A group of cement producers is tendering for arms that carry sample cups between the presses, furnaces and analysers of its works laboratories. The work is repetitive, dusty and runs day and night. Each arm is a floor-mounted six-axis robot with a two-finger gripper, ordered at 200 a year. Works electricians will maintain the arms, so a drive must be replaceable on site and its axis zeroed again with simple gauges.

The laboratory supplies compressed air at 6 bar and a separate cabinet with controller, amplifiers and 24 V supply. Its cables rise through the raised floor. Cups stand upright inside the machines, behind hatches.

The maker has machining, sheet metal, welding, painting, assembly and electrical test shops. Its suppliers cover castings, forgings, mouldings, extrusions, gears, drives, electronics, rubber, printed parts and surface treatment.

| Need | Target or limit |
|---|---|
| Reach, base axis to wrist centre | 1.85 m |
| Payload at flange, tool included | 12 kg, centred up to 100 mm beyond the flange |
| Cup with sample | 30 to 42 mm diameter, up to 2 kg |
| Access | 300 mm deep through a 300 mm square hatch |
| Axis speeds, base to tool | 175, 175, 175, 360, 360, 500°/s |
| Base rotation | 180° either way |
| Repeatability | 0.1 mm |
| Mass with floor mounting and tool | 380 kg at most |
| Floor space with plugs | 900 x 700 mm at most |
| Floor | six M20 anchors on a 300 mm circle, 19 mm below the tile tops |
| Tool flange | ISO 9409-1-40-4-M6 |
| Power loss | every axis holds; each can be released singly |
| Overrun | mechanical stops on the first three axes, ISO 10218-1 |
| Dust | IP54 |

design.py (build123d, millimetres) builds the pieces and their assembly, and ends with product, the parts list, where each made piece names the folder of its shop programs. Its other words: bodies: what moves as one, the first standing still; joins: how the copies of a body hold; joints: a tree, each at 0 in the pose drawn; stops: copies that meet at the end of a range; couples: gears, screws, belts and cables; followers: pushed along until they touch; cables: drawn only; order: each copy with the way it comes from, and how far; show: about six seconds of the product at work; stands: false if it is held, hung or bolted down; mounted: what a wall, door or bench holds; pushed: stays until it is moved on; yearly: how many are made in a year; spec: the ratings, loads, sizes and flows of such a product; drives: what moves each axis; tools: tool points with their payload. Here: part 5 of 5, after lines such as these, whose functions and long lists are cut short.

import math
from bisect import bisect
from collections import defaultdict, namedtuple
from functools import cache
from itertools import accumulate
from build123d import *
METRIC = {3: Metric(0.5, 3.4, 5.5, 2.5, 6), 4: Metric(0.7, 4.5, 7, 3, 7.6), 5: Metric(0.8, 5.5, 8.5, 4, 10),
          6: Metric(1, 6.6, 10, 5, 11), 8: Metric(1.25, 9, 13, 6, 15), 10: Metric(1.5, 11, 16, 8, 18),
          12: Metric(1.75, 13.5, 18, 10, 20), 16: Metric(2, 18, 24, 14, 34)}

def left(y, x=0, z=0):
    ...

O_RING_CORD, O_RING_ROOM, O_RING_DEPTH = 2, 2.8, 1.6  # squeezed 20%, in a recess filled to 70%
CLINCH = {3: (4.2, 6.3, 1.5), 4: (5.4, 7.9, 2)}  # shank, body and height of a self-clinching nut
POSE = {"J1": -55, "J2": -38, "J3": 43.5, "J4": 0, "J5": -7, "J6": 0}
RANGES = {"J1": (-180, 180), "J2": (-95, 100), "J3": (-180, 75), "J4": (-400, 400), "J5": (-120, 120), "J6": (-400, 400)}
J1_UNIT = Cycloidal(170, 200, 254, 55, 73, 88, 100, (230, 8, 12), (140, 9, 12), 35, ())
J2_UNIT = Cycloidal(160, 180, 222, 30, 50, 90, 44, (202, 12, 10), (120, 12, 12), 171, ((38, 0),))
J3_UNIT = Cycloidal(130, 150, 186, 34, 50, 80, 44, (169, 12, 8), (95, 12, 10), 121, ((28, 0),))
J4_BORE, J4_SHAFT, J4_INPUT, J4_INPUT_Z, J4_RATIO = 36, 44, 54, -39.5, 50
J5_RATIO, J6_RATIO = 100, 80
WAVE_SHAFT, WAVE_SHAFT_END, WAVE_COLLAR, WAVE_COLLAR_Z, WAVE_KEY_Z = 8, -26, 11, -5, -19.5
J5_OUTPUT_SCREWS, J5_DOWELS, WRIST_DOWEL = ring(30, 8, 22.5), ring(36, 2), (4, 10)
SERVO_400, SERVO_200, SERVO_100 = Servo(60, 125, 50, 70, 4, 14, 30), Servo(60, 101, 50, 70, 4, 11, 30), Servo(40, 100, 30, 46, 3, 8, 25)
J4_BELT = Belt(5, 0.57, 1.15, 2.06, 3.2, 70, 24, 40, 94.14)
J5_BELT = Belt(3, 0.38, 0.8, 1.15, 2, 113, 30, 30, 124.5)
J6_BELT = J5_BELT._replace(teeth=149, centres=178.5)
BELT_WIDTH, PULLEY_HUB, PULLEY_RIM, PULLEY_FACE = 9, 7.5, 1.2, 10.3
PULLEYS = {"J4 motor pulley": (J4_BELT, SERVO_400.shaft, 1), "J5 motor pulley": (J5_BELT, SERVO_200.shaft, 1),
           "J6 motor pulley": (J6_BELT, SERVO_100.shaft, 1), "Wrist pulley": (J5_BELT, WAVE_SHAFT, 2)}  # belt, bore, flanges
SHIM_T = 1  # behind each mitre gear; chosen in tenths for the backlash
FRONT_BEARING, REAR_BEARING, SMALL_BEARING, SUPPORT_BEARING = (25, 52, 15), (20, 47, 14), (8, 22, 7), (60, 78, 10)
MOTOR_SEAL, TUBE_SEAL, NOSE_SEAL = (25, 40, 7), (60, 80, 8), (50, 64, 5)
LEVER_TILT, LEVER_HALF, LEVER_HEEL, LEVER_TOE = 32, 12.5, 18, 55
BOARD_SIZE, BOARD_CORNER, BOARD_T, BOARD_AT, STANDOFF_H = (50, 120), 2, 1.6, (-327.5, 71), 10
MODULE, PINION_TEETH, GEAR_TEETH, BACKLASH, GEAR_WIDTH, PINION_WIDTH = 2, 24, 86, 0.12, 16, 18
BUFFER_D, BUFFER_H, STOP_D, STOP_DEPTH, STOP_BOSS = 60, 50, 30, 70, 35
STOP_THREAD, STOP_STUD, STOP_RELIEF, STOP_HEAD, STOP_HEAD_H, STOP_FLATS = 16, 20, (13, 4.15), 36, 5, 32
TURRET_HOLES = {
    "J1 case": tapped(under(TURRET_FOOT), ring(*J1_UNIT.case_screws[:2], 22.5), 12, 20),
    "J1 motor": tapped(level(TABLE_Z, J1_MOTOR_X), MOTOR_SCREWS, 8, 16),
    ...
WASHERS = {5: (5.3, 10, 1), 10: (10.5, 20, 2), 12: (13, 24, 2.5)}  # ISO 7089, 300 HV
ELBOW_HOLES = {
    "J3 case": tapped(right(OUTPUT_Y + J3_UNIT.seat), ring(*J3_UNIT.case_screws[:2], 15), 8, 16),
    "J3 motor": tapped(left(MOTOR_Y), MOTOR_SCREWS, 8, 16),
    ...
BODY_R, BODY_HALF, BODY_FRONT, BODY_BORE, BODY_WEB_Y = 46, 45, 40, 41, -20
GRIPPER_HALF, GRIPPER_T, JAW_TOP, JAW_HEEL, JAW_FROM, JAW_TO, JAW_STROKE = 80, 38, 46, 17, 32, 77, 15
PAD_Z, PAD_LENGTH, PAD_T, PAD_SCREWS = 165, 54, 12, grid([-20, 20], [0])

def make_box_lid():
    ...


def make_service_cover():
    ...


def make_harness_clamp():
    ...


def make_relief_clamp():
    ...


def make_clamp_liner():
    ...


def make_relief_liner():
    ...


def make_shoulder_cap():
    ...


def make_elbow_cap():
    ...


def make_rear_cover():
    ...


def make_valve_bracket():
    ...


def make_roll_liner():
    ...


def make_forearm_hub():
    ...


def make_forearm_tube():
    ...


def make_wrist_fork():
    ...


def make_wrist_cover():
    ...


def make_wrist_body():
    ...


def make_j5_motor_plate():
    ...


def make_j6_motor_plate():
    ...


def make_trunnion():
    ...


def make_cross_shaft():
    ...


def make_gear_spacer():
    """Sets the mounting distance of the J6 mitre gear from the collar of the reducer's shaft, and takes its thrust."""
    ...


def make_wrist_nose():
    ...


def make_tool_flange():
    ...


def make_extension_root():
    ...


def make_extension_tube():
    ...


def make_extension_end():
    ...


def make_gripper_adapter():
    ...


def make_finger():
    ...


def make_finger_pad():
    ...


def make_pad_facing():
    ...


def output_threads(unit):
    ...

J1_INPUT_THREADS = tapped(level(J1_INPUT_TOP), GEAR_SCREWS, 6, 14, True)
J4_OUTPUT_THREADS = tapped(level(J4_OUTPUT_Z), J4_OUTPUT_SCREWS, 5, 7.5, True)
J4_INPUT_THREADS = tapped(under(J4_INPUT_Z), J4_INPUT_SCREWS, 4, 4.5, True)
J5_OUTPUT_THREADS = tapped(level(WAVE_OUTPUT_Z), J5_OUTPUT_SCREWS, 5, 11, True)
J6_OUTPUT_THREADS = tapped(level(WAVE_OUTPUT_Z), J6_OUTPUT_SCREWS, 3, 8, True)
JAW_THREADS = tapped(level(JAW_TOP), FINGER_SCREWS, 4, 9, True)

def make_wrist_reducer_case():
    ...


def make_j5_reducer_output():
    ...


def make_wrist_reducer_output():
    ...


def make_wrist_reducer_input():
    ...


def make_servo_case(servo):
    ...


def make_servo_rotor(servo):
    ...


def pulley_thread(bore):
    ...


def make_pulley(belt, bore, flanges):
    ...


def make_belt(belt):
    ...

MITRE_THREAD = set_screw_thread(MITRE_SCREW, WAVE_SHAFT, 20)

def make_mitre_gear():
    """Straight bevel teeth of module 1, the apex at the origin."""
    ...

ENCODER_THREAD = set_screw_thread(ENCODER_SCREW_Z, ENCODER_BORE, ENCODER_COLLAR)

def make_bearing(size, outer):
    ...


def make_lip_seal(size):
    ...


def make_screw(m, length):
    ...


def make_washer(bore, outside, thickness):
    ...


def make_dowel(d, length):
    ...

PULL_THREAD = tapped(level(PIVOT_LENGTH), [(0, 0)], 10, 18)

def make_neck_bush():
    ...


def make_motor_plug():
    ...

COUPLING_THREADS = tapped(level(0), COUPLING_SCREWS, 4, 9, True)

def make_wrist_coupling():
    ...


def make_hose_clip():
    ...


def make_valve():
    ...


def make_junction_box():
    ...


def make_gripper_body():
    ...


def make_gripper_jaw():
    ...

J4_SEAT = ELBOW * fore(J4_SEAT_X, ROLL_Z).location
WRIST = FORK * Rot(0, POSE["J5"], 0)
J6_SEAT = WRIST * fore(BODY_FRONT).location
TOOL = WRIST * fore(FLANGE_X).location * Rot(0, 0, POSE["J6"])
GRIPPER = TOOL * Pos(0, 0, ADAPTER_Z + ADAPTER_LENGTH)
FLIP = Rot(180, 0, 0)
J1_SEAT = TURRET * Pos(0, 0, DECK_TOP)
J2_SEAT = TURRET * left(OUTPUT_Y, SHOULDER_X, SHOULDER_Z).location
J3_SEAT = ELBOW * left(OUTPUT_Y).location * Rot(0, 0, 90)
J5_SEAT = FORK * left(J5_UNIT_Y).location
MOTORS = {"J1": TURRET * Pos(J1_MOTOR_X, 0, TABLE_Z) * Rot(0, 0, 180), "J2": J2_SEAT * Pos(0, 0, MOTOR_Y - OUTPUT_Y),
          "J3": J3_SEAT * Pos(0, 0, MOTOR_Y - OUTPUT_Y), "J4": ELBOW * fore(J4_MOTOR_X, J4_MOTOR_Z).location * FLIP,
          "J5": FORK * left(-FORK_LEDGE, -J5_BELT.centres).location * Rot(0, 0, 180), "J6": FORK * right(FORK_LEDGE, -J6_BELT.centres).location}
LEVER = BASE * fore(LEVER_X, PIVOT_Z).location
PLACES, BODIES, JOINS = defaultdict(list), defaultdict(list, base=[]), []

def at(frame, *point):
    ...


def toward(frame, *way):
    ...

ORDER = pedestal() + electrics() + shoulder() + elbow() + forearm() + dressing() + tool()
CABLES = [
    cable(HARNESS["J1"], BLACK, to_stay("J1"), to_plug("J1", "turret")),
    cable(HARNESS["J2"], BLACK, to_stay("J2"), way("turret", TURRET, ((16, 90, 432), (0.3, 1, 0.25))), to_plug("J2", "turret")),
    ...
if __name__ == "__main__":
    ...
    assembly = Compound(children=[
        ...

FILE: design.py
        *[place * make_wrist_coupling() for place in PLACES["Wrist coupling"]],  # Wrist coupling
        *[place * make_rear_cover() for place in PLACES["Rear cover"]],  # Rear cover
        *[place * make_forearm_hub() for place in PLACES["Forearm hub"]],  # Forearm hub
        *[place * make_roll_liner() for place in PLACES["Roll liner"]],  # Roll liner
        *[place * make_wrist_fork() for place in PLACES["Wrist fork"]],  # Wrist fork
        *[place * make_wrist_body() for place in PLACES["Wrist body"]],  # Wrist body
        *[place * make_neck_bush() for place in PLACES["Neck bush"]],  # Neck bush
        *[place * make_wrist_reducer_case() for place in PLACES["J5 reducer case"]],  # J5 reducer case
        *[place * make_j5_reducer_output() for place in PLACES["J5 reducer output"]],  # J5 reducer output
        *[place * make_dowel(*WRIST_DOWEL) for place in PLACES["Wrist dowel"]],  # Wrist dowel
        *[place * make_washer(*WASHERS[5]) for place in PLACES["Hub washer M5"]],  # Hub washer M5
        *[place * make_wrist_reducer_input() for place in PLACES["J5 reducer input"]],  # J5 reducer input
        *[place * make_wrist_reducer_case() for place in PLACES["Wrist reducer case"]],  # Wrist reducer case
        *[place * make_wrist_reducer_output() for place in PLACES["Wrist reducer output"]],  # Wrist reducer output
        *[place * make_wrist_reducer_input() for place in PLACES["Wrist reducer input"]],  # Wrist reducer input
        *[place * make_trunnion() for place in PLACES["Trunnion"]],  # Trunnion
        *[place * make_bearing(SUPPORT_BEARING, True) for place in PLACES["Support bearing outer"]],  # Support bearing outer
        *[place * make_bearing(SUPPORT_BEARING, False) for place in PLACES["Support bearing inner"]],  # Support bearing inner
        *[place * make_bearing(SMALL_BEARING, True) for place in PLACES["Cross bearing outer"]],  # Cross bearing outer
        *[place * make_bearing(SMALL_BEARING, False) for place in PLACES["Cross bearing inner"]],  # Cross bearing inner
        *[place * make_cross_shaft() for place in PLACES["Cross shaft"]],  # Cross shaft
        *[place * make_washer(WAVE_SHAFT, 12, SHIM_T) for place in PLACES["Shim"]],  # Shim
        *[place * make_gear_spacer() for place in PLACES["Gear spacer"]],  # Gear spacer
        *[place * make_mitre_gear() for place in PLACES["Mitre gear"]],  # Mitre gear
        *[place * make_tool_flange() for place in PLACES["Tool flange"]],  # Tool flange
        *[place * make_wrist_nose() for place in PLACES["Wrist nose"]],  # Wrist nose
        *[place * make_lip_seal(NOSE_SEAL) for place in PLACES["Nose seal"]],  # Nose seal
        *[place * make_j5_motor_plate() for place in PLACES["J5 motor plate"]],  # J5 motor plate
        *[place * make_pulley(*PULLEYS["J5 motor pulley"]) for place in PLACES["J5 motor pulley"]],  # J5 motor pulley
        *[place * make_pulley(*PULLEYS["J6 motor pulley"]) for place in PLACES["J6 motor pulley"]],  # J6 motor pulley
        *[place * make_pulley(*PULLEYS["Wrist pulley"]) for place in PLACES["Wrist pulley"]],  # Wrist pulley
        *[place * make_belt(J5_BELT) for place in PLACES["J5 belt"]],  # J5 belt
        *[place * make_j6_motor_plate() for place in PLACES["J6 motor plate"]],  # J6 motor plate
        *[place * make_servo_case(SERVO_100) for place in PLACES["Servo 100 W case"]],  # Servo 100 W case
        *[place * make_servo_rotor(SERVO_100) for place in PLACES["Servo 100 W rotor"]],  # Servo 100 W rotor
        *[place * make_belt(J6_BELT) for place in PLACES["J6 belt"]],  # J6 belt
        *[place * make_wrist_cover() for place in PLACES["Wrist cover"]],  # Wrist cover
        *[place * make_forearm_tube() for place in PLACES["Forearm tube"]],  # Forearm tube
        *[place * make_shoulder_cap() for place in PLACES["Shoulder cap"]],  # Shoulder cap
        *[place * make_elbow_cap() for place in PLACES["Elbow cap"]],  # Elbow cap
        *[place * make_harness_clamp() for place in PLACES["Harness clamp"]],  # Harness clamp
        *[place * make_clamp_liner() for place in PLACES["Clamp liner"]],  # Clamp liner
        *[place * make_valve_bracket() for place in PLACES["Valve bracket"]],  # Valve bracket
        *[place * make_valve() for place in PLACES["Valve"]],  # Valve
        *[place * make_junction_box() for place in PLACES["Junction box"]],  # Junction box
        *[place * make_hose_clip() for place in PLACES["Hose clip"]],  # Hose clip
        *[place * make_motor_plug() for place in PLACES["Motor plug"]],  # Motor plug
        *[place * make_relief_clamp() for place in PLACES["Relief clamp"]],  # Relief clamp
        *[place * make_relief_liner() for place in PLACES["Relief liner"]],  # Relief liner
        *[place * make_service_cover() for place in PLACES["Service cover"]],  # Service cover
        *[place * make_box_lid() for place in PLACES["Box lid"]],  # Box lid
        *[place * make_extension_root() for place in PLACES["Extension root"]],  # Extension root
        *[place * make_extension_tube() for place in PLACES["Extension tube"]],  # Extension tube
        *[place * make_extension_end() for place in PLACES["Extension end"]],  # Extension end
        *[place * make_dowel(6, 12) for place in PLACES["Tool dowel"]],  # Tool dowel
        *[place * make_gripper_adapter() for place in PLACES["Gripper adapter"]],  # Gripper adapter
        *[place * make_gripper_body() for place in PLACES["Gripper body"]],  # Gripper body
        *[place * make_gripper_jaw() for place in PLACES["Gripper jaw"]],  # Gripper jaw
        *[place * make_finger() for place in PLACES["Finger"]],  # Finger
        *[place * make_finger_pad() for place in PLACES["Finger pad"]],  # Finger pad
        *[place * make_pad_facing() for place in PLACES["Pad facing"]],  # Pad facing
        *[place * make_screw(3, 5) for place in PLACES["Screw M3x5"]],  # Screw M3x5
        *[place * make_screw(3, 8) for place in PLACES["Screw M3x8"]],  # Screw M3x8
        *[place * make_screw(3, 10) for place in PLACES["Screw M3x10"]],  # Screw M3x10
        *[place * make_screw(3, 12) for place in PLACES["Screw M3x12"]],  # Screw M3x12
        *[place * make_screw(4, 8) for place in PLACES["Screw M4x8"]],  # Screw M4x8
        *[place * make_screw(4, 10) for place in PLACES["Screw M4x10"]],  # Screw M4x10
        *[place * make_screw(4, 12) for place in PLACES["Screw M4x12"]],  # Screw M4x12
        *[place * make_screw(4, 16) for place in PLACES["Screw M4x16"]],  # Screw M4x16
        *[place * make_screw(4, 20) for place in PLACES["Screw M4x20"]],  # Screw M4x20
        *[place * make_screw(4, 25) for place in PLACES["Screw M4x25"]],  # Screw M4x25
        *[place * make_screw(4, 30) for place in PLACES["Screw M4x30"]],  # Screw M4x30
        *[place * make_screw(5, 10) for place in PLACES["Screw M5x10"]],  # Screw M5x10
        *[place * make_screw(5, 12) for place in PLACES["Screw M5x12"]],  # Screw M5x12
        *[place * make_screw(5, 16) for place in PLACES["Screw M5x16"]],  # Screw M5x16
        *[place * make_screw(5, 20) for place in PLACES["Screw M5x20"]],  # Screw M5x20
        *[place * make_screw(5, 40) for place in PLACES["Screw M5x40"]],  # Screw M5x40
        *[place * make_screw(5, 65) for place in PLACES["Screw M5x65"]],  # Screw M5x65
        *[place * make_screw(6, 12) for place in PLACES["Screw M6x12"]],  # Screw M6x12
        *[place * make_screw(6, 16) for place in PLACES["Screw M6x16"]],  # Screw M6x16
        *[place * make_screw(6, 20) for place in PLACES["Screw M6x20"]],  # Screw M6x20
        *[place * make_screw(6, 25) for place in PLACES["Screw M6x25"]],  # Screw M6x25
        *[place * make_screw(8, 30) for place in PLACES["Screw M8x30"]],  # Screw M8x30
        *[place * make_screw(10, 12) for place in PLACES["Screw M10x12"]],  # Screw M10x12
        *[place * make_screw(10, 35) for place in PLACES["Screw M10x35"]],  # Screw M10x35
        *[place * make_screw(10, 45) for place in PLACES["Screw M10x45"]],  # Screw M10x45
        *[place * make_screw(12, 35) for place in PLACES["Screw M12x35"]],  # Screw M12x35
        *[place * make_screw(12, 40) for place in PLACES["Screw M12x40"]],  # Screw M12x40
        *[place * make_screw(12, 45) for place in PLACES["Screw M12x45"]],  # Screw M12x45
        *[place * make_screw(16, 60) for place in PLACES["Screw M16x60"]],  # Screw M16x60
    ])

BLUE, GREY, DARK = "#27385c paint", "#9b9a92 paint", "#23262e paint"
IRON, CAST_ALLOY, ALLOY, SHEET_ALLOY = "cast iron", "aluminium A356", "aluminium 6061-T6", "aluminium 5052-H32"
STEEL, SHEET_STEEL, GEAR_STEEL, STAINLESS = "steel C45", "steel DC01", "alloy steel 42CrMo4", "stainless steel 304"

MADE = {
    "Floor plate": ("mild steel S235", GREY), "Base": (IRON, BLUE), "Turret": (IRON, BLUE), "Lower arm": (CAST_ALLOY, BLUE),
    "Elbow housing": (CAST_ALLOY, BLUE), "Forearm tube": (CAST_ALLOY, BLUE), "Wrist fork": (CAST_ALLOY, BLUE),
    "Wrist cover": (CAST_ALLOY, BLUE), "Connector box": (SHEET_STEEL, DARK), "Box lid": (SHEET_STEEL, DARK),
    "Service cover": (SHEET_STEEL, BLUE), "Measurement board": ("FR4", "green"), "Stop lever": (GEAR_STEEL, "zinc steel"),
    "Cable tube": (STEEL, "blackened steel"), "Centre gear": (GEAR_STEEL, "steel"), "Pinion": (GEAR_STEEL, "steel"),
    "Motor guard": (SHEET_STEEL, BLUE), "Sync plate": (STAINLESS, "stainless steel"), "Harness guide": (STAINLESS, "stainless steel"),
    "Harness clamp": (STAINLESS, "stainless steel"), "Motor flange": (ALLOY, BLUE), "Motor housing": ("aluminium 6063-T6", BLUE),
    "Motor shield": (ALLOY, BLUE), "Motor cap": (CAST_ALLOY, BLUE), "Motor shaft": (GEAR_STEEL, "steel"), "Rotor hub": (STEEL, "steel"),
    "Encoder plate": (SHEET_ALLOY, "aluminium"), "Shoulder cap": ("aluminium 3003-H14", BLUE), "Elbow cap": ("aluminium 3003-H14", BLUE),
    "Rear cover": (SHEET_STEEL, BLUE), "Hatch": (SHEET_ALLOY, BLUE), "Motor hanger": (ALLOY, "aluminium"),
    "Valve bracket": (SHEET_STEEL, GREY), "Roll pulley": (ALLOY, "aluminium"), "Roll liner": ("acetal (POM)", "white plastic"),
    "Forearm hub": (ALLOY, BLUE), "Wrist body": (ALLOY, BLUE), "J5 motor plate": (STAINLESS, "stainless steel"),
    "J6 motor plate": (STAINLESS, "stainless steel"), "Trunnion": (STEEL, "steel"), "Cross shaft": (GEAR_STEEL, "steel"),
    "Wrist nose": (ALLOY, BLUE), "Tool flange": (STAINLESS, "stainless steel"), "Extension root": (STAINLESS, "stainless steel"),
    "Extension tube": (STAINLESS, "stainless steel"), "Extension end": (STAINLESS, "stainless steel"),
    "Gripper adapter": (ALLOY, "aluminium"), "Finger": ("aluminium 7075-T6", "aluminium"), "Finger pad": (ALLOY, "aluminium"),
    "Relief clamp": (STAINLESS, "stainless steel"), "Hanger shim": (STAINLESS, "stainless steel"), "Box frame": (SHEET_STEEL, DARK),
    "Box gasket": ("foam", "black rubber"), "Lid gasket": ("foam", "black rubber"), "Belt cover": (SHEET_STEEL, BLUE),
    "Stop pin": (STEEL, "blackened steel"), "Bearing retainer": (STAINLESS, "stainless steel"), "Gear spacer": (STEEL, "steel"),
    "Pad facing": ("rubber NBR", "black rubber"), **{name + " liner": ("PA12", "black plastic") for name in ("Clamp", "Relief", "Guide", "Turret")},
    "Turret clamp": (STAINLESS, "stainless steel"), "Cable stay": ("mild steel S235", BLUE),
}


def bought(name, material, finish, grams, *threads):
    entry = {"bought": name, "material": material, "finish": finish, "grams": grams}
    return entry | {"threads": sum(threads, [])} if threads else entry


def female(holes):
    return [{"male": False, "d": holes.d, "pitch": holes.pitch, "from": at(holes.plane.location, x, y, 0),
             "to": at(holes.plane.location, x, y, -holes.depth)} for x, y in holes.spots]


def thread(d, pitch, z0, z1, male=True):
    return [{"male": male, "d": d, "pitch": pitch, "from": [0, 0, z0], "to": [0, 0, z1]}]


def reducer(prefix, name, grams, output, shaft=()):
    return {prefix + " reducer case": bought(name, "alloy steel", "blackened steel", grams[0]),
            prefix + " reducer output": bought(name, "alloy steel", "steel", grams[1], female(output)),
            prefix + " reducer input": bought(name, "alloy steel", "steel", grams[2], *map(female, shaft))}


SCREWED = {"Stop pin": {"threads": thread(STOP_THREAD, METRIC[STOP_THREAD].pitch, -STOP_DEPTH - STOP_RELIEF[1], -STOP_DEPTH - STOP_STUD)},
           "Turret": {"threads": female(TURRET_HOLES["stop"]) + female(TURRET_HOLES["front stop"])}, "Elbow housing": {"threads": female(ELBOW_HOLES["stop"])}}
FRAMELESS = "frameless servo motor 115 x 50, bore 72, 8.2 N m, 400 V winding, 5000 rpm"
BRAKE = "spring-applied holding brake 12 N m, 24 V, bore 19, 103 x 49.8, flange, rotor for 5000 rpm"  # size 08 with its strongest springs
BALL_BEARING = "deep groove ball bearing {}, clearance C3, {} x {} x {}, greased for life"
SUPPORT = "thin section bearing 61812-2RS, 60 x 78 x 10, radial, 11.4 kN, greased, with two contact seals"
PARALLEL_GRIPPER = ("pneumatic parallel gripper cylinder, two pistons of 16 mm, 2 x 15 mm stroke, 105 N at 6 bar, "
                    "steel roller guides for 30 N m a jaw, with two jaw sensors")
ENCODER = "hollow-shaft encoder 58, bore 15, with own bearings and spring tether, 5 V, absolute 18 bit, with turn counter"
BOUGHT = {
    **reducer("J1", "hollow cycloidal reducer, size 120, 35 to 1, 1176 N m", (8200, 9600, 2500), output_threads(J1_UNIT), [J1_INPUT_THREADS]),
    **reducer("J2", "cycloidal reducer, size 125, 171 to 1, 1225 N m", (4600, 10400, 1100), output_threads(J2_UNIT)),
    **reducer("J3", "cycloidal reducer, size 80, 121 to 1, 784 N m", (2900, 6400, 1100), output_threads(J3_UNIT)),
    **reducer("J4", "strain wave reducer, hollow unit 32, 50 to 1, 76 N m, bore 36, output pilot 97 x 6 with dowel hole",
              (3060, 900, 400), J4_OUTPUT_THREADS, [J4_INPUT_THREADS]),
    **reducer("J5", "strain wave reducer, high-torque sealed unit 17 with input shaft, 100 to 1, 31 N m, output with 8 x M5 and two dowel holes",
              (430, 220, 110), J5_OUTPUT_THREADS),
    **reducer("Wrist", "strain wave reducer, sealed unit 17 with input shaft, 80 to 1, 22 N m", (430, 220, 110), J6_OUTPUT_THREADS),
    **{f"Servo {watts} W {part}": bought(f"AC servo motor {watts} W, {torque} N m, 7000 rpm, with 24 V brake and absolute encoder", *look, grams)
       for watts, torque, masses in ((400, 1.27, (1300, 380)), (200, 0.64, (950, 250)), (100, 0.32, (520, 110)))
       for part, look, grams in zip(("case", "rotor"), (("aluminium", "black paint"), ("steel", "steel")), masses)},
    "Stator": bought(FRAMELESS, "laminated silicon steel", "copper", 1470),
    "Magnet rotor": bought(FRAMELESS, "steel ring with neodymium magnets", "nickel", 683),
    "Brake body": bought(BRAKE, "mild steel S235", "zinc steel", 1787),
    "Brake disc": bought(BRAKE, "steel hub, aluminium disc with linings", "black linings", 144),
    "Encoder hub": bought(ENCODER, "stainless steel 304", "stainless steel", 48, female(ENCODER_THREAD)),
    "Encoder body": bought(ENCODER, "aluminium", "aluminium", 120),
    **{f"{name} bearing {part}": {"bought": BALL_BEARING.format(number, *size), "material": "bearing steel", "finish": "steel"}
       for name, number, size in (("Front", "6205-2Z", FRONT_BEARING), ("Rear", "6204-2Z", REAR_BEARING), ("Cross", "608-2RS", SMALL_BEARING))
       for part in ("outer", "inner")},
    "Support bearing outer": bought(SUPPORT, "bearing steel", "steel", 65),
    "Support bearing inner": bought(SUPPORT, "bearing steel", "steel", 40),
    **{name + " seal": bought("rotary shaft seal {} x {} x {}, type A, {}".format(*size, rubber.lower()), "rubber " + rubber, "black rubber", grams)
       for name, size, rubber, grams in (("Motor", MOTOR_SEAL, "FKM", 8), ("Tube", TUBE_SEAL, "NBR", 26), ("Nose", NOSE_SEAL, "NBR", 10))},
    **{f"{axis} belt": bought(f"toothed belt HTD {belt.teeth * belt.pitch}-{belt.pitch}M-{BELT_WIDTH}, glass cords",
                              "rubber CR", "black rubber", 11) for axis, belt in (("J4", J4_BELT), ("J5", J5_BELT), ("J6", J6_BELT))},
    **{name: bought(f"timing pulley HTD {belt.pitch}M, {belt.driver} teeth, 9 mm belt, keyed bore {bore}, "
                    + ("two flanges" if flanges == 2 else "one flange on the hub side"), "aluminium 6061", "aluminium", grams, female(pulley_thread(bore)))
       for (name, (belt, bore, flanges)), grams in zip(PULLEYS.items(), (36, 22, 22, 24))},
    "Mitre gear": bought("mitre bevel gear, module 1, 24 teeth, keyed bore 8, hardened", "steel C45", "steel", 38, female(MITRE_THREAD)),
    **{name: {"bought": f"ORING {name.split()[1]}x{O_RING_CORD}", "material": "rubber NBR"} for name in PLACES if name.startswith("O-ring")},
    "Wave spring": bought("wave spring washer 40 x 46.4 x 0.5 for a 47 mm bearing, 3 high when free", "spring steel", "steel", 2) | {"flexible": True},
    "Key": bought("parallel key DIN 6885 A 6 x 6 x 20", "steel C45", "steel", 5),
    **{f"Key {w}x{w}": bought(f"parallel key DIN 6885 A {w} x {w} x {length}", "steel C45", "steel", grams)
       for w, length, grams in ((3, 10, 0.7), (4, 10, 1.1), (5, 14, 2.5))},
    "Motor socket": bought("M17 hybrid flange socket with gasket, keyed, 16 A 630 V, with earth contact", "brass", "nickel", 36, thread(17, 1, 18, 8)),
    "Motor header": bought("screw-on connector housing, keyed, 6 crimp contacts with leading earth, 16 A 600 V", "PA6 V0", "white plastic", 6),
    "Inner plug": bought("latching cable plug, keyed, 6 crimp contacts, 16 A 600 V", "PA6 V0", "white plastic", 6),
    "Encoder plug": bought("latching signal plug, keyed, 8 poles, 1 A", "PA6 V0", "black plastic", 1),
    "Motor plug": bought("M17 hybrid angled plug, keyed, 16 A 630 V", "brass", "nickel", 75, thread(17, 1, 8, 18, False)),
    "Wrist coupling": bought("two M17 hybrid cable connectors, keyed, with glands, in a twin holder", "brass", "nickel", 220, female(COUPLING_THREADS)),
    "Grease plug": bought("screw plug DIN 906 M10 x 1", "steel", "zinc steel", 4, thread(10, 1, 0, -8)),
    "Buffer": bought("polyurethane buffer tube 29 x 60 x 50, 90 Shore A", "TPU", "black rubber", 128),
    "Stop damper": bought("polyurethane U-section edge buffer for 36 mm plate, cheeks 10 thick, 24 long, 90 Shore A", "TPU", "#c8642a plastic", 27),
    "Neck bush": bought("barbed split cable bush for a 32 mm bore, two ways of 8 mm", "rubber NBR", "black rubber", 18),
    "Right bush": bought("split cable bush for a 42 mm hole, six ways of 8 to 12 mm", "rubber NBR", "black rubber", 28),
    "Left bush": bought("split cable bush for a 42 mm hole, three ways of 8 to 12 mm", "rubber NBR", "black rubber", 32),
    "Arm bung": bought("blanking bung for a 56 mm hole", "rubber NBR", "black rubber", 60),
    "Tube grommet": bought("barbed end grommet for a 50 mm bore", "rubber NBR", "black rubber", 12),
    "Earth lug": bought("bare cable lug DIN 46234 4-2.5, for protective earth", "copper", "tin", 1),
    "Hose clip": bought("rubber-lined P-clip 24 x 12", "stainless steel 304", "stainless steel", 10),
    "Power socket": bought("heavy-duty connector 10 B, bulkhead housing, 18 poles and earth, 16 A 500 V", "aluminium", "grey paint", 190),
    "Power plug": bought("heavy-duty connector 10 B, hood with gland, 18 poles and earth, 16 A 500 V", "aluminium", "grey paint", 240),
    **{name + " socket": bought("M23 panel socket, " + kind, "brass", "nickel", 50, thread(20, 1.5, 0, -12), thread(23, 1, 20, 8))
       for name, kind in (("Round", "17 poles, pins, key at 0 degrees"), ("Brake", "12 poles 8 A, sleeves, key at 20 degrees"))},
    **{name + " plug": bought("M23 cable plug, " + kind, "brass", "nickel", 110, thread(23, 1, 8, 20, False))
       for name, kind in (("Round", "17 poles, sleeves, key at 0 degrees"), ("Brake", "12 poles 8 A, pins, key at 20 degrees"))},
    "Release button": bought("panel push button 12 mm, momentary changeover, flush, 2 A", STAINLESS, "stainless steel", 6, thread(12, 0.75, 0, -12)),
    "Button nut": bought("lock nut M12 x 0.75", "brass", "nickel", 1.1, thread(12, 0.75, 0, 3, False)),
    "Air bulkhead": bought("push-in bulkhead union for 8 mm tube", "brass", "nickel", 45, thread(20, 1.5, 0, -14)),
    "Lock nut": bought("lock nut M20 x 1.5", "brass", "nickel", 6, thread(20, 1.5, 0, 4, False)),
    "Terminal block": bought("plug-in terminal block, six coded headers of 6 poles and 24 spring clamp ways, 20 A 500 V, with earth bar and 0 V bar",
                             "PA6 V0", "grey plastic", 190),
    "Axis plug": bought("coded terminal plug, 6 poles, 20 A 500 V, with latch and screen clamp", "PA6 V0", "green plastic", 26),
    "Varistor": bought("disc varistor S07K30, 38 V DC, 2 J", "zinc oxide in epoxy", "blue plastic", 0.6),
    "Battery": bought("lithium battery pack 3.6 V 8.5 Ah in holder, with protection diode and fuse", "ABS", "black plastic", 65),
    "Release battery": bought("NiMH battery unit 24 V 0.8 Ah, IP65, with charger, diodes, fuse and gasket, passes 4 A", "ABS", "black plastic", 400),
    "Release notice": bought("self-adhesive engraved plate 180 x 14 x 0.8: J2 and J3 let the arm fall, prop it before release",
                             "ABS", "#e3b51f plastic", 2),
    "Standoff": {"bought": f"STANDOFF M3x{STANDOFF_H}"}, "Earth stud": {"bought": "STUD M4x8"}, "Battery stud": {"bought": "STUD M4x8"},
    **{f"Clinch nut M{m}": {"bought": f"CLINCH M{m}"} for m in CLINCH},
    "Valve": bought("solenoid valve 5/2, G1/8, 24 V 3 W, with fittings, silencers and check valve", "aluminium", "aluminium", 220),
    "Junction box": bought("sensor and actuator junction box, 3 x M12, 24 V", "PBT-GF30", "grey plastic", 90),
    "Gripper body": bought(PARALLEL_GRIPPER, "aluminium", "#2f5288 paint", 680),
    "Gripper jaw": bought(PARALLEL_GRIPPER, "steel", "steel", 110, female(JAW_THREADS)),
    "Pinion washer": bought("shaft end washer 6.6 x 30 x 3", "steel", "steel", 16),
    "Shim": bought("shim ring 8 x 12 x 1", "steel", "steel", 0.5),
    "Foot washer": {"bought": "ISO7089 M16"}, "Foot dowel": {"bought": "ISO2338 10x24"}, "Tool dowel": {"bought": "ISO2338 6x12"},
    "Hub dowel": {"bought": "ISO2338 10x24"}, "Stator pin": {"bought": "ISO2338 4x8"}, "Roll dowel": {"bought": "ISO2338 6x12"},
    "Wrist dowel": {"bought": "ISO2338 4x10"},
    "Lever pin": bought("hardened dowel pin with M10 extraction thread, ISO 8735 20 m6 x 60", "steel", "steel", 138, female(PULL_THREAD)),
    **{f"Hub washer M{m}": {"bought": f"ISO7089 M{m}"} for m in WASHERS},
    "Set screw": {"bought": "ISO4026 M4x6"}, "Nut M4": {"bought": "ISO4032 M4"},
    **{name: {"bought": name.replace("Screw", "ISO4762")} for name in PLACES if name.startswith("Screw")},
}


def hinge(name, on, moves, frame):
    joint = {"name": name, "type": "hinge", "on": on, "moves": moves, "at": at(frame), "axis": toward(frame)}
    return joint | {"range": [end - POSE[name] for end in RANGES[name]]} if name in RANGES else joint


def geared(follows, drive, ratio, prefix):
    return {"follows": follows, "drive": drive, "ratio": ratio, "unit": True, "between": [prefix + " reducer input-1", prefix + " reducer output-1"]}


def drive(joint, fixed, moving, rated, peak, speed):
    return {"joint": joint, "by": [fixed, moving], "rated": rated, "peak": peak, "speed": speed, "brake": True}


product = {
    "name": "Six-axis lab sample handling arm",
    "yearly": 200,
    "pieces": {name: {"folder": name.lower().replace(" ", "_"), "material": material, "finish": finish} | SCREWED.get(name, {})
               for name, (material, finish) in MADE.items()} | BOUGHT,
    "bodies": dict(BODIES),
    "joins": JOINS,
    "joints": [
        hinge("J1", "base", "turret", J1_SEAT), hinge("J2", "turret", "lower arm", J2_SEAT), hinge("J3", "lower arm", "elbow", J3_SEAT),
        hinge("J4", "elbow", "forearm", J4_SEAT), hinge("J5", "forearm", "wrist", J5_SEAT), hinge("J6", "wrist", "flange", J6_SEAT),
        *[hinge(name, on, name, frame) for name, on, frame in (
            ("J1 input", "turret", J1_SEAT), ("J1 rotor", "turret", MOTORS["J1"]), ("J2 rotor", "turret", MOTORS["J2"]),
            ("J3 rotor", "elbow", MOTORS["J3"]), ("J4 input", "elbow", J4_SEAT), ("J4 rotor", "elbow", MOTORS["J4"] * FLIP),
            ("J5 input", "forearm", J5_SEAT), ("J5 rotor", "forearm", MOTORS["J5"]), ("J6 input", "wrist", J6_SEAT),
            ("cross shaft", "wrist", WRIST * left(BODY_HALF).location), ("J6 rotor", "forearm", MOTORS["J6"] * FLIP))],
        hinge("stop lever", "base", "stop lever", LEVER) | {"range": [0, 2 * LEVER_TILT]},
        *[{"name": name, "type": "slide", "on": "flange", "moves": name, "at": at(GRIPPER, side * JAW_FROM, 0, GRIPPER_T),
           "axis": toward(GRIPPER, -side, 0, 0), "range": [0, JAW_STROKE]} for name, side in (("left jaw", 1), ("right jaw", -1))],
    ],
    "stops": [{"joint": name, "at": end, "between": [jaw, "Gripper body-1"]}
              for name, jaw in (("left jaw", "Gripper jaw-1"), ("right jaw", "Gripper jaw-2")) for end in (0, JAW_STROKE)]
             + [{"joint": "stop lever", "at": end, "between": ["Stop lever-1", "Base-1"]} for end in (0, 2 * LEVER_TILT)],
    "followers": [{"joint": "stop lever", "between": ["Stop lever-1", "Stop damper-1"], "pushed": True}],
    "couples": [
        geared("J1 input", "J1", J1_UNIT.ratio, "J1"), geared("J2 rotor", "J2", J2_UNIT.ratio, "J2"),
        geared("J3 rotor", "J3", -J3_UNIT.ratio, "J3"), geared("J4 input", "J4", -J4_RATIO, "J4"),
        geared("J5 input", "J5", -J5_RATIO, "J5"), geared("J6 input", "J6", -J6_RATIO, "Wrist"),
        {"follows": "J1 rotor", "drive": "J1 input", "ratio": -GEAR_TEETH / PINION_TEETH, "between": ["Pinion-1", "Centre gear-1"]},
        {"follows": "cross shaft", "drive": "J6 input", "ratio": -1, "between": ["Mitre gear-1", "Mitre gear-2"]},
        {"follows": "J4 rotor", "drive": "J4 input", "between": ["J4 motor pulley-1", "Roll pulley-1"], "belt": "J4 belt-1"},
        {"follows": "J5 rotor", "drive": "J5 input", "between": ["J5 motor pulley-1", "Wrist pulley-1"], "belt": "J5 belt-1"},
        {"follows": "J6 rotor", "drive": "cross shaft", "between": ["J6 motor pulley-1", "Wrist pulley-2"], "belt": "J6 belt-1"},
    ],
    # Motor torque x ratio x 0.8 (cycloidal) or 0.7 (strain wave), or the reducer's own rating where that is lower.
    # The hollow unit of J4 drags with up to 0.85 N m at its input: 36 N m ask 0.94 of the servo's 1.27 N m, and 110 N m ask 1.8.
    "drives": [
        drive("J1", "Stator-1", "Magnet rotor-1", 800, 1800, 175), drive("J2", "Stator-2", "Magnet rotor-2", 1100, 2450, 175),
        drive("J3", "Stator-3", "Magnet rotor-3", 780, 1750, 175), drive("J4", "Servo 400 W case-1", "Servo 400 W rotor-1", 36, 110, 360),
        drive("J5", "Servo 200 W case-1", "Servo 200 W rotor-1", 31, 70, 360),
        drive("J6", "Servo 100 W case-1", "Servo 100 W rotor-1", 17, 43, 500) | {"with": "J5"},
        *[{"joint": name, "by": ["Gripper body-1", jaw], "rated": 105, "peak": 105, "speed": 100}
          for name, jaw in (("left jaw", "Gripper jaw-1"), ("right jaw", "Gripper jaw-2"))],
    ],
    # The flange bears 12 kg in all, of which the long tool takes 2.7 kg; that tool is rated for a sample of 2 kg between its pads.
    "tools": [{"on": "Tool flange-1", "at": at(TOOL), "payload_kg": 12}, {"on": "Gripper body-1", "at": at(GRIPPER, 0, 0, JAW_TOP + PAD_Z), "payload_kg": 2}],
    # The cabinet holds the main switch, the fuses of every rail, the amplifiers, the 24 V supply and the two-channel stop circuit,
    #   which cuts the drives and drops the brakes.
    # Motor rails, by the power plug and the terminal block: J1 to J3 3 x 400 V, 7.2 A rated, 16 A peak; J4 3 x 200 V, 2.8 A, 4.2 A;
    #   J5 1.6 A, 2.5 A; J6 0.9 A, 2.2 A (the amplifiers' limits, which spare the wrist reducers).
    # Each axis has its own amplifier and one hybrid cable. At the base its phases, earth and brake pair end in a coded plug on the
    #   terminal block, and its screened encoder lead runs on unbroken to its own socket on the measurement board.
    # From the wrist coupling on, the cores of J5 and J6 lie loose in a braided sleeve, so that they twist without strain.
    # Earth, by the power plug to the terminal block's bar: a wire each to base, box and lid, and a core to each motor's frame;
    #   in J1 to J3 it ends on a screw of its own in the shield, whose spigot and joint face are left bare.
    # Brake rail, by the 12-pole M23 plug and the terminal block: 24 V, 3 x 1.04 A and 3 x 0.3 A, one switched output an axis.
    # Release rail, by the same plug: 24 V, 4 A from the cabinet, through the release battery, which feeds the buttons alone in a
    #   power cut; its diodes keep it from feeding the cabinet. While a release button is held, it changes
    #   its axis's brake over from the cabinet's output to this rail.
    # A varistor on the terminal block lies across each brake coil, on the coil's side of its button, and takes the surge when either lets go.
    # Signal rail, by the 17-pole M23 plug: 24 V, 0.2 A to the measurement board, which gives the six encoders 5 V, 0.6 A,
    #   passes their data pairs to the amplifiers, and holds their turn counters from the 3.6 V battery.
    # Tool rail, by the 12-pole M23 plug: 24 V, 0.3 A to the junction box, with one output for the valve and two inputs for the jaw sensors.
    # Air: 6 bar by the bulkhead union and the harness to the valve, then two hoses to the gripper.
    # Each hose is a 6 mm tube in a 10 mm sleeve that ends short of its fittings
    "cables": CABLES,
    # Screws and studs get threadlocker, the covers' joint faces a liquid gasket, and the gear chambers their grease
    "order": ORDER,
    "show": [
        {"move": {"J1": 35, "J2": 62, "J3": -28, "J5": -34}, "seconds": 1.3},
        {"move": {"left jaw": 10, "right jaw": 10}, "seconds": 0.4},
        {"move": {"J2": 15, "J3": -20, "J5": 5}, "seconds": 0.9},
        {"move": {"J1": -70, "J2": 50, "J3": -45, "J4": 80, "J5": 45, "J6": -80}, "seconds": 1.4},
        {"move": {"J6": 70}, "seconds": 0.7},
        {"move": {"J2": 70, "J3": -35, "J4": 0, "J5": -35, "J6": 0}, "seconds": 1},
        {"move": {"left jaw": 0, "right jaw": 0}, "seconds": 0.4},
        {"move": {"J1": 0, "J2": 0, "J3": 0, "J5": 0}, "seconds": 1.3},
    ],
    "stands": False,
    "mounted": ["Floor plate-1"],  # by six M20 anchors of the building
    "spec": {"grams": 287000 + 44000 + 5000},
}
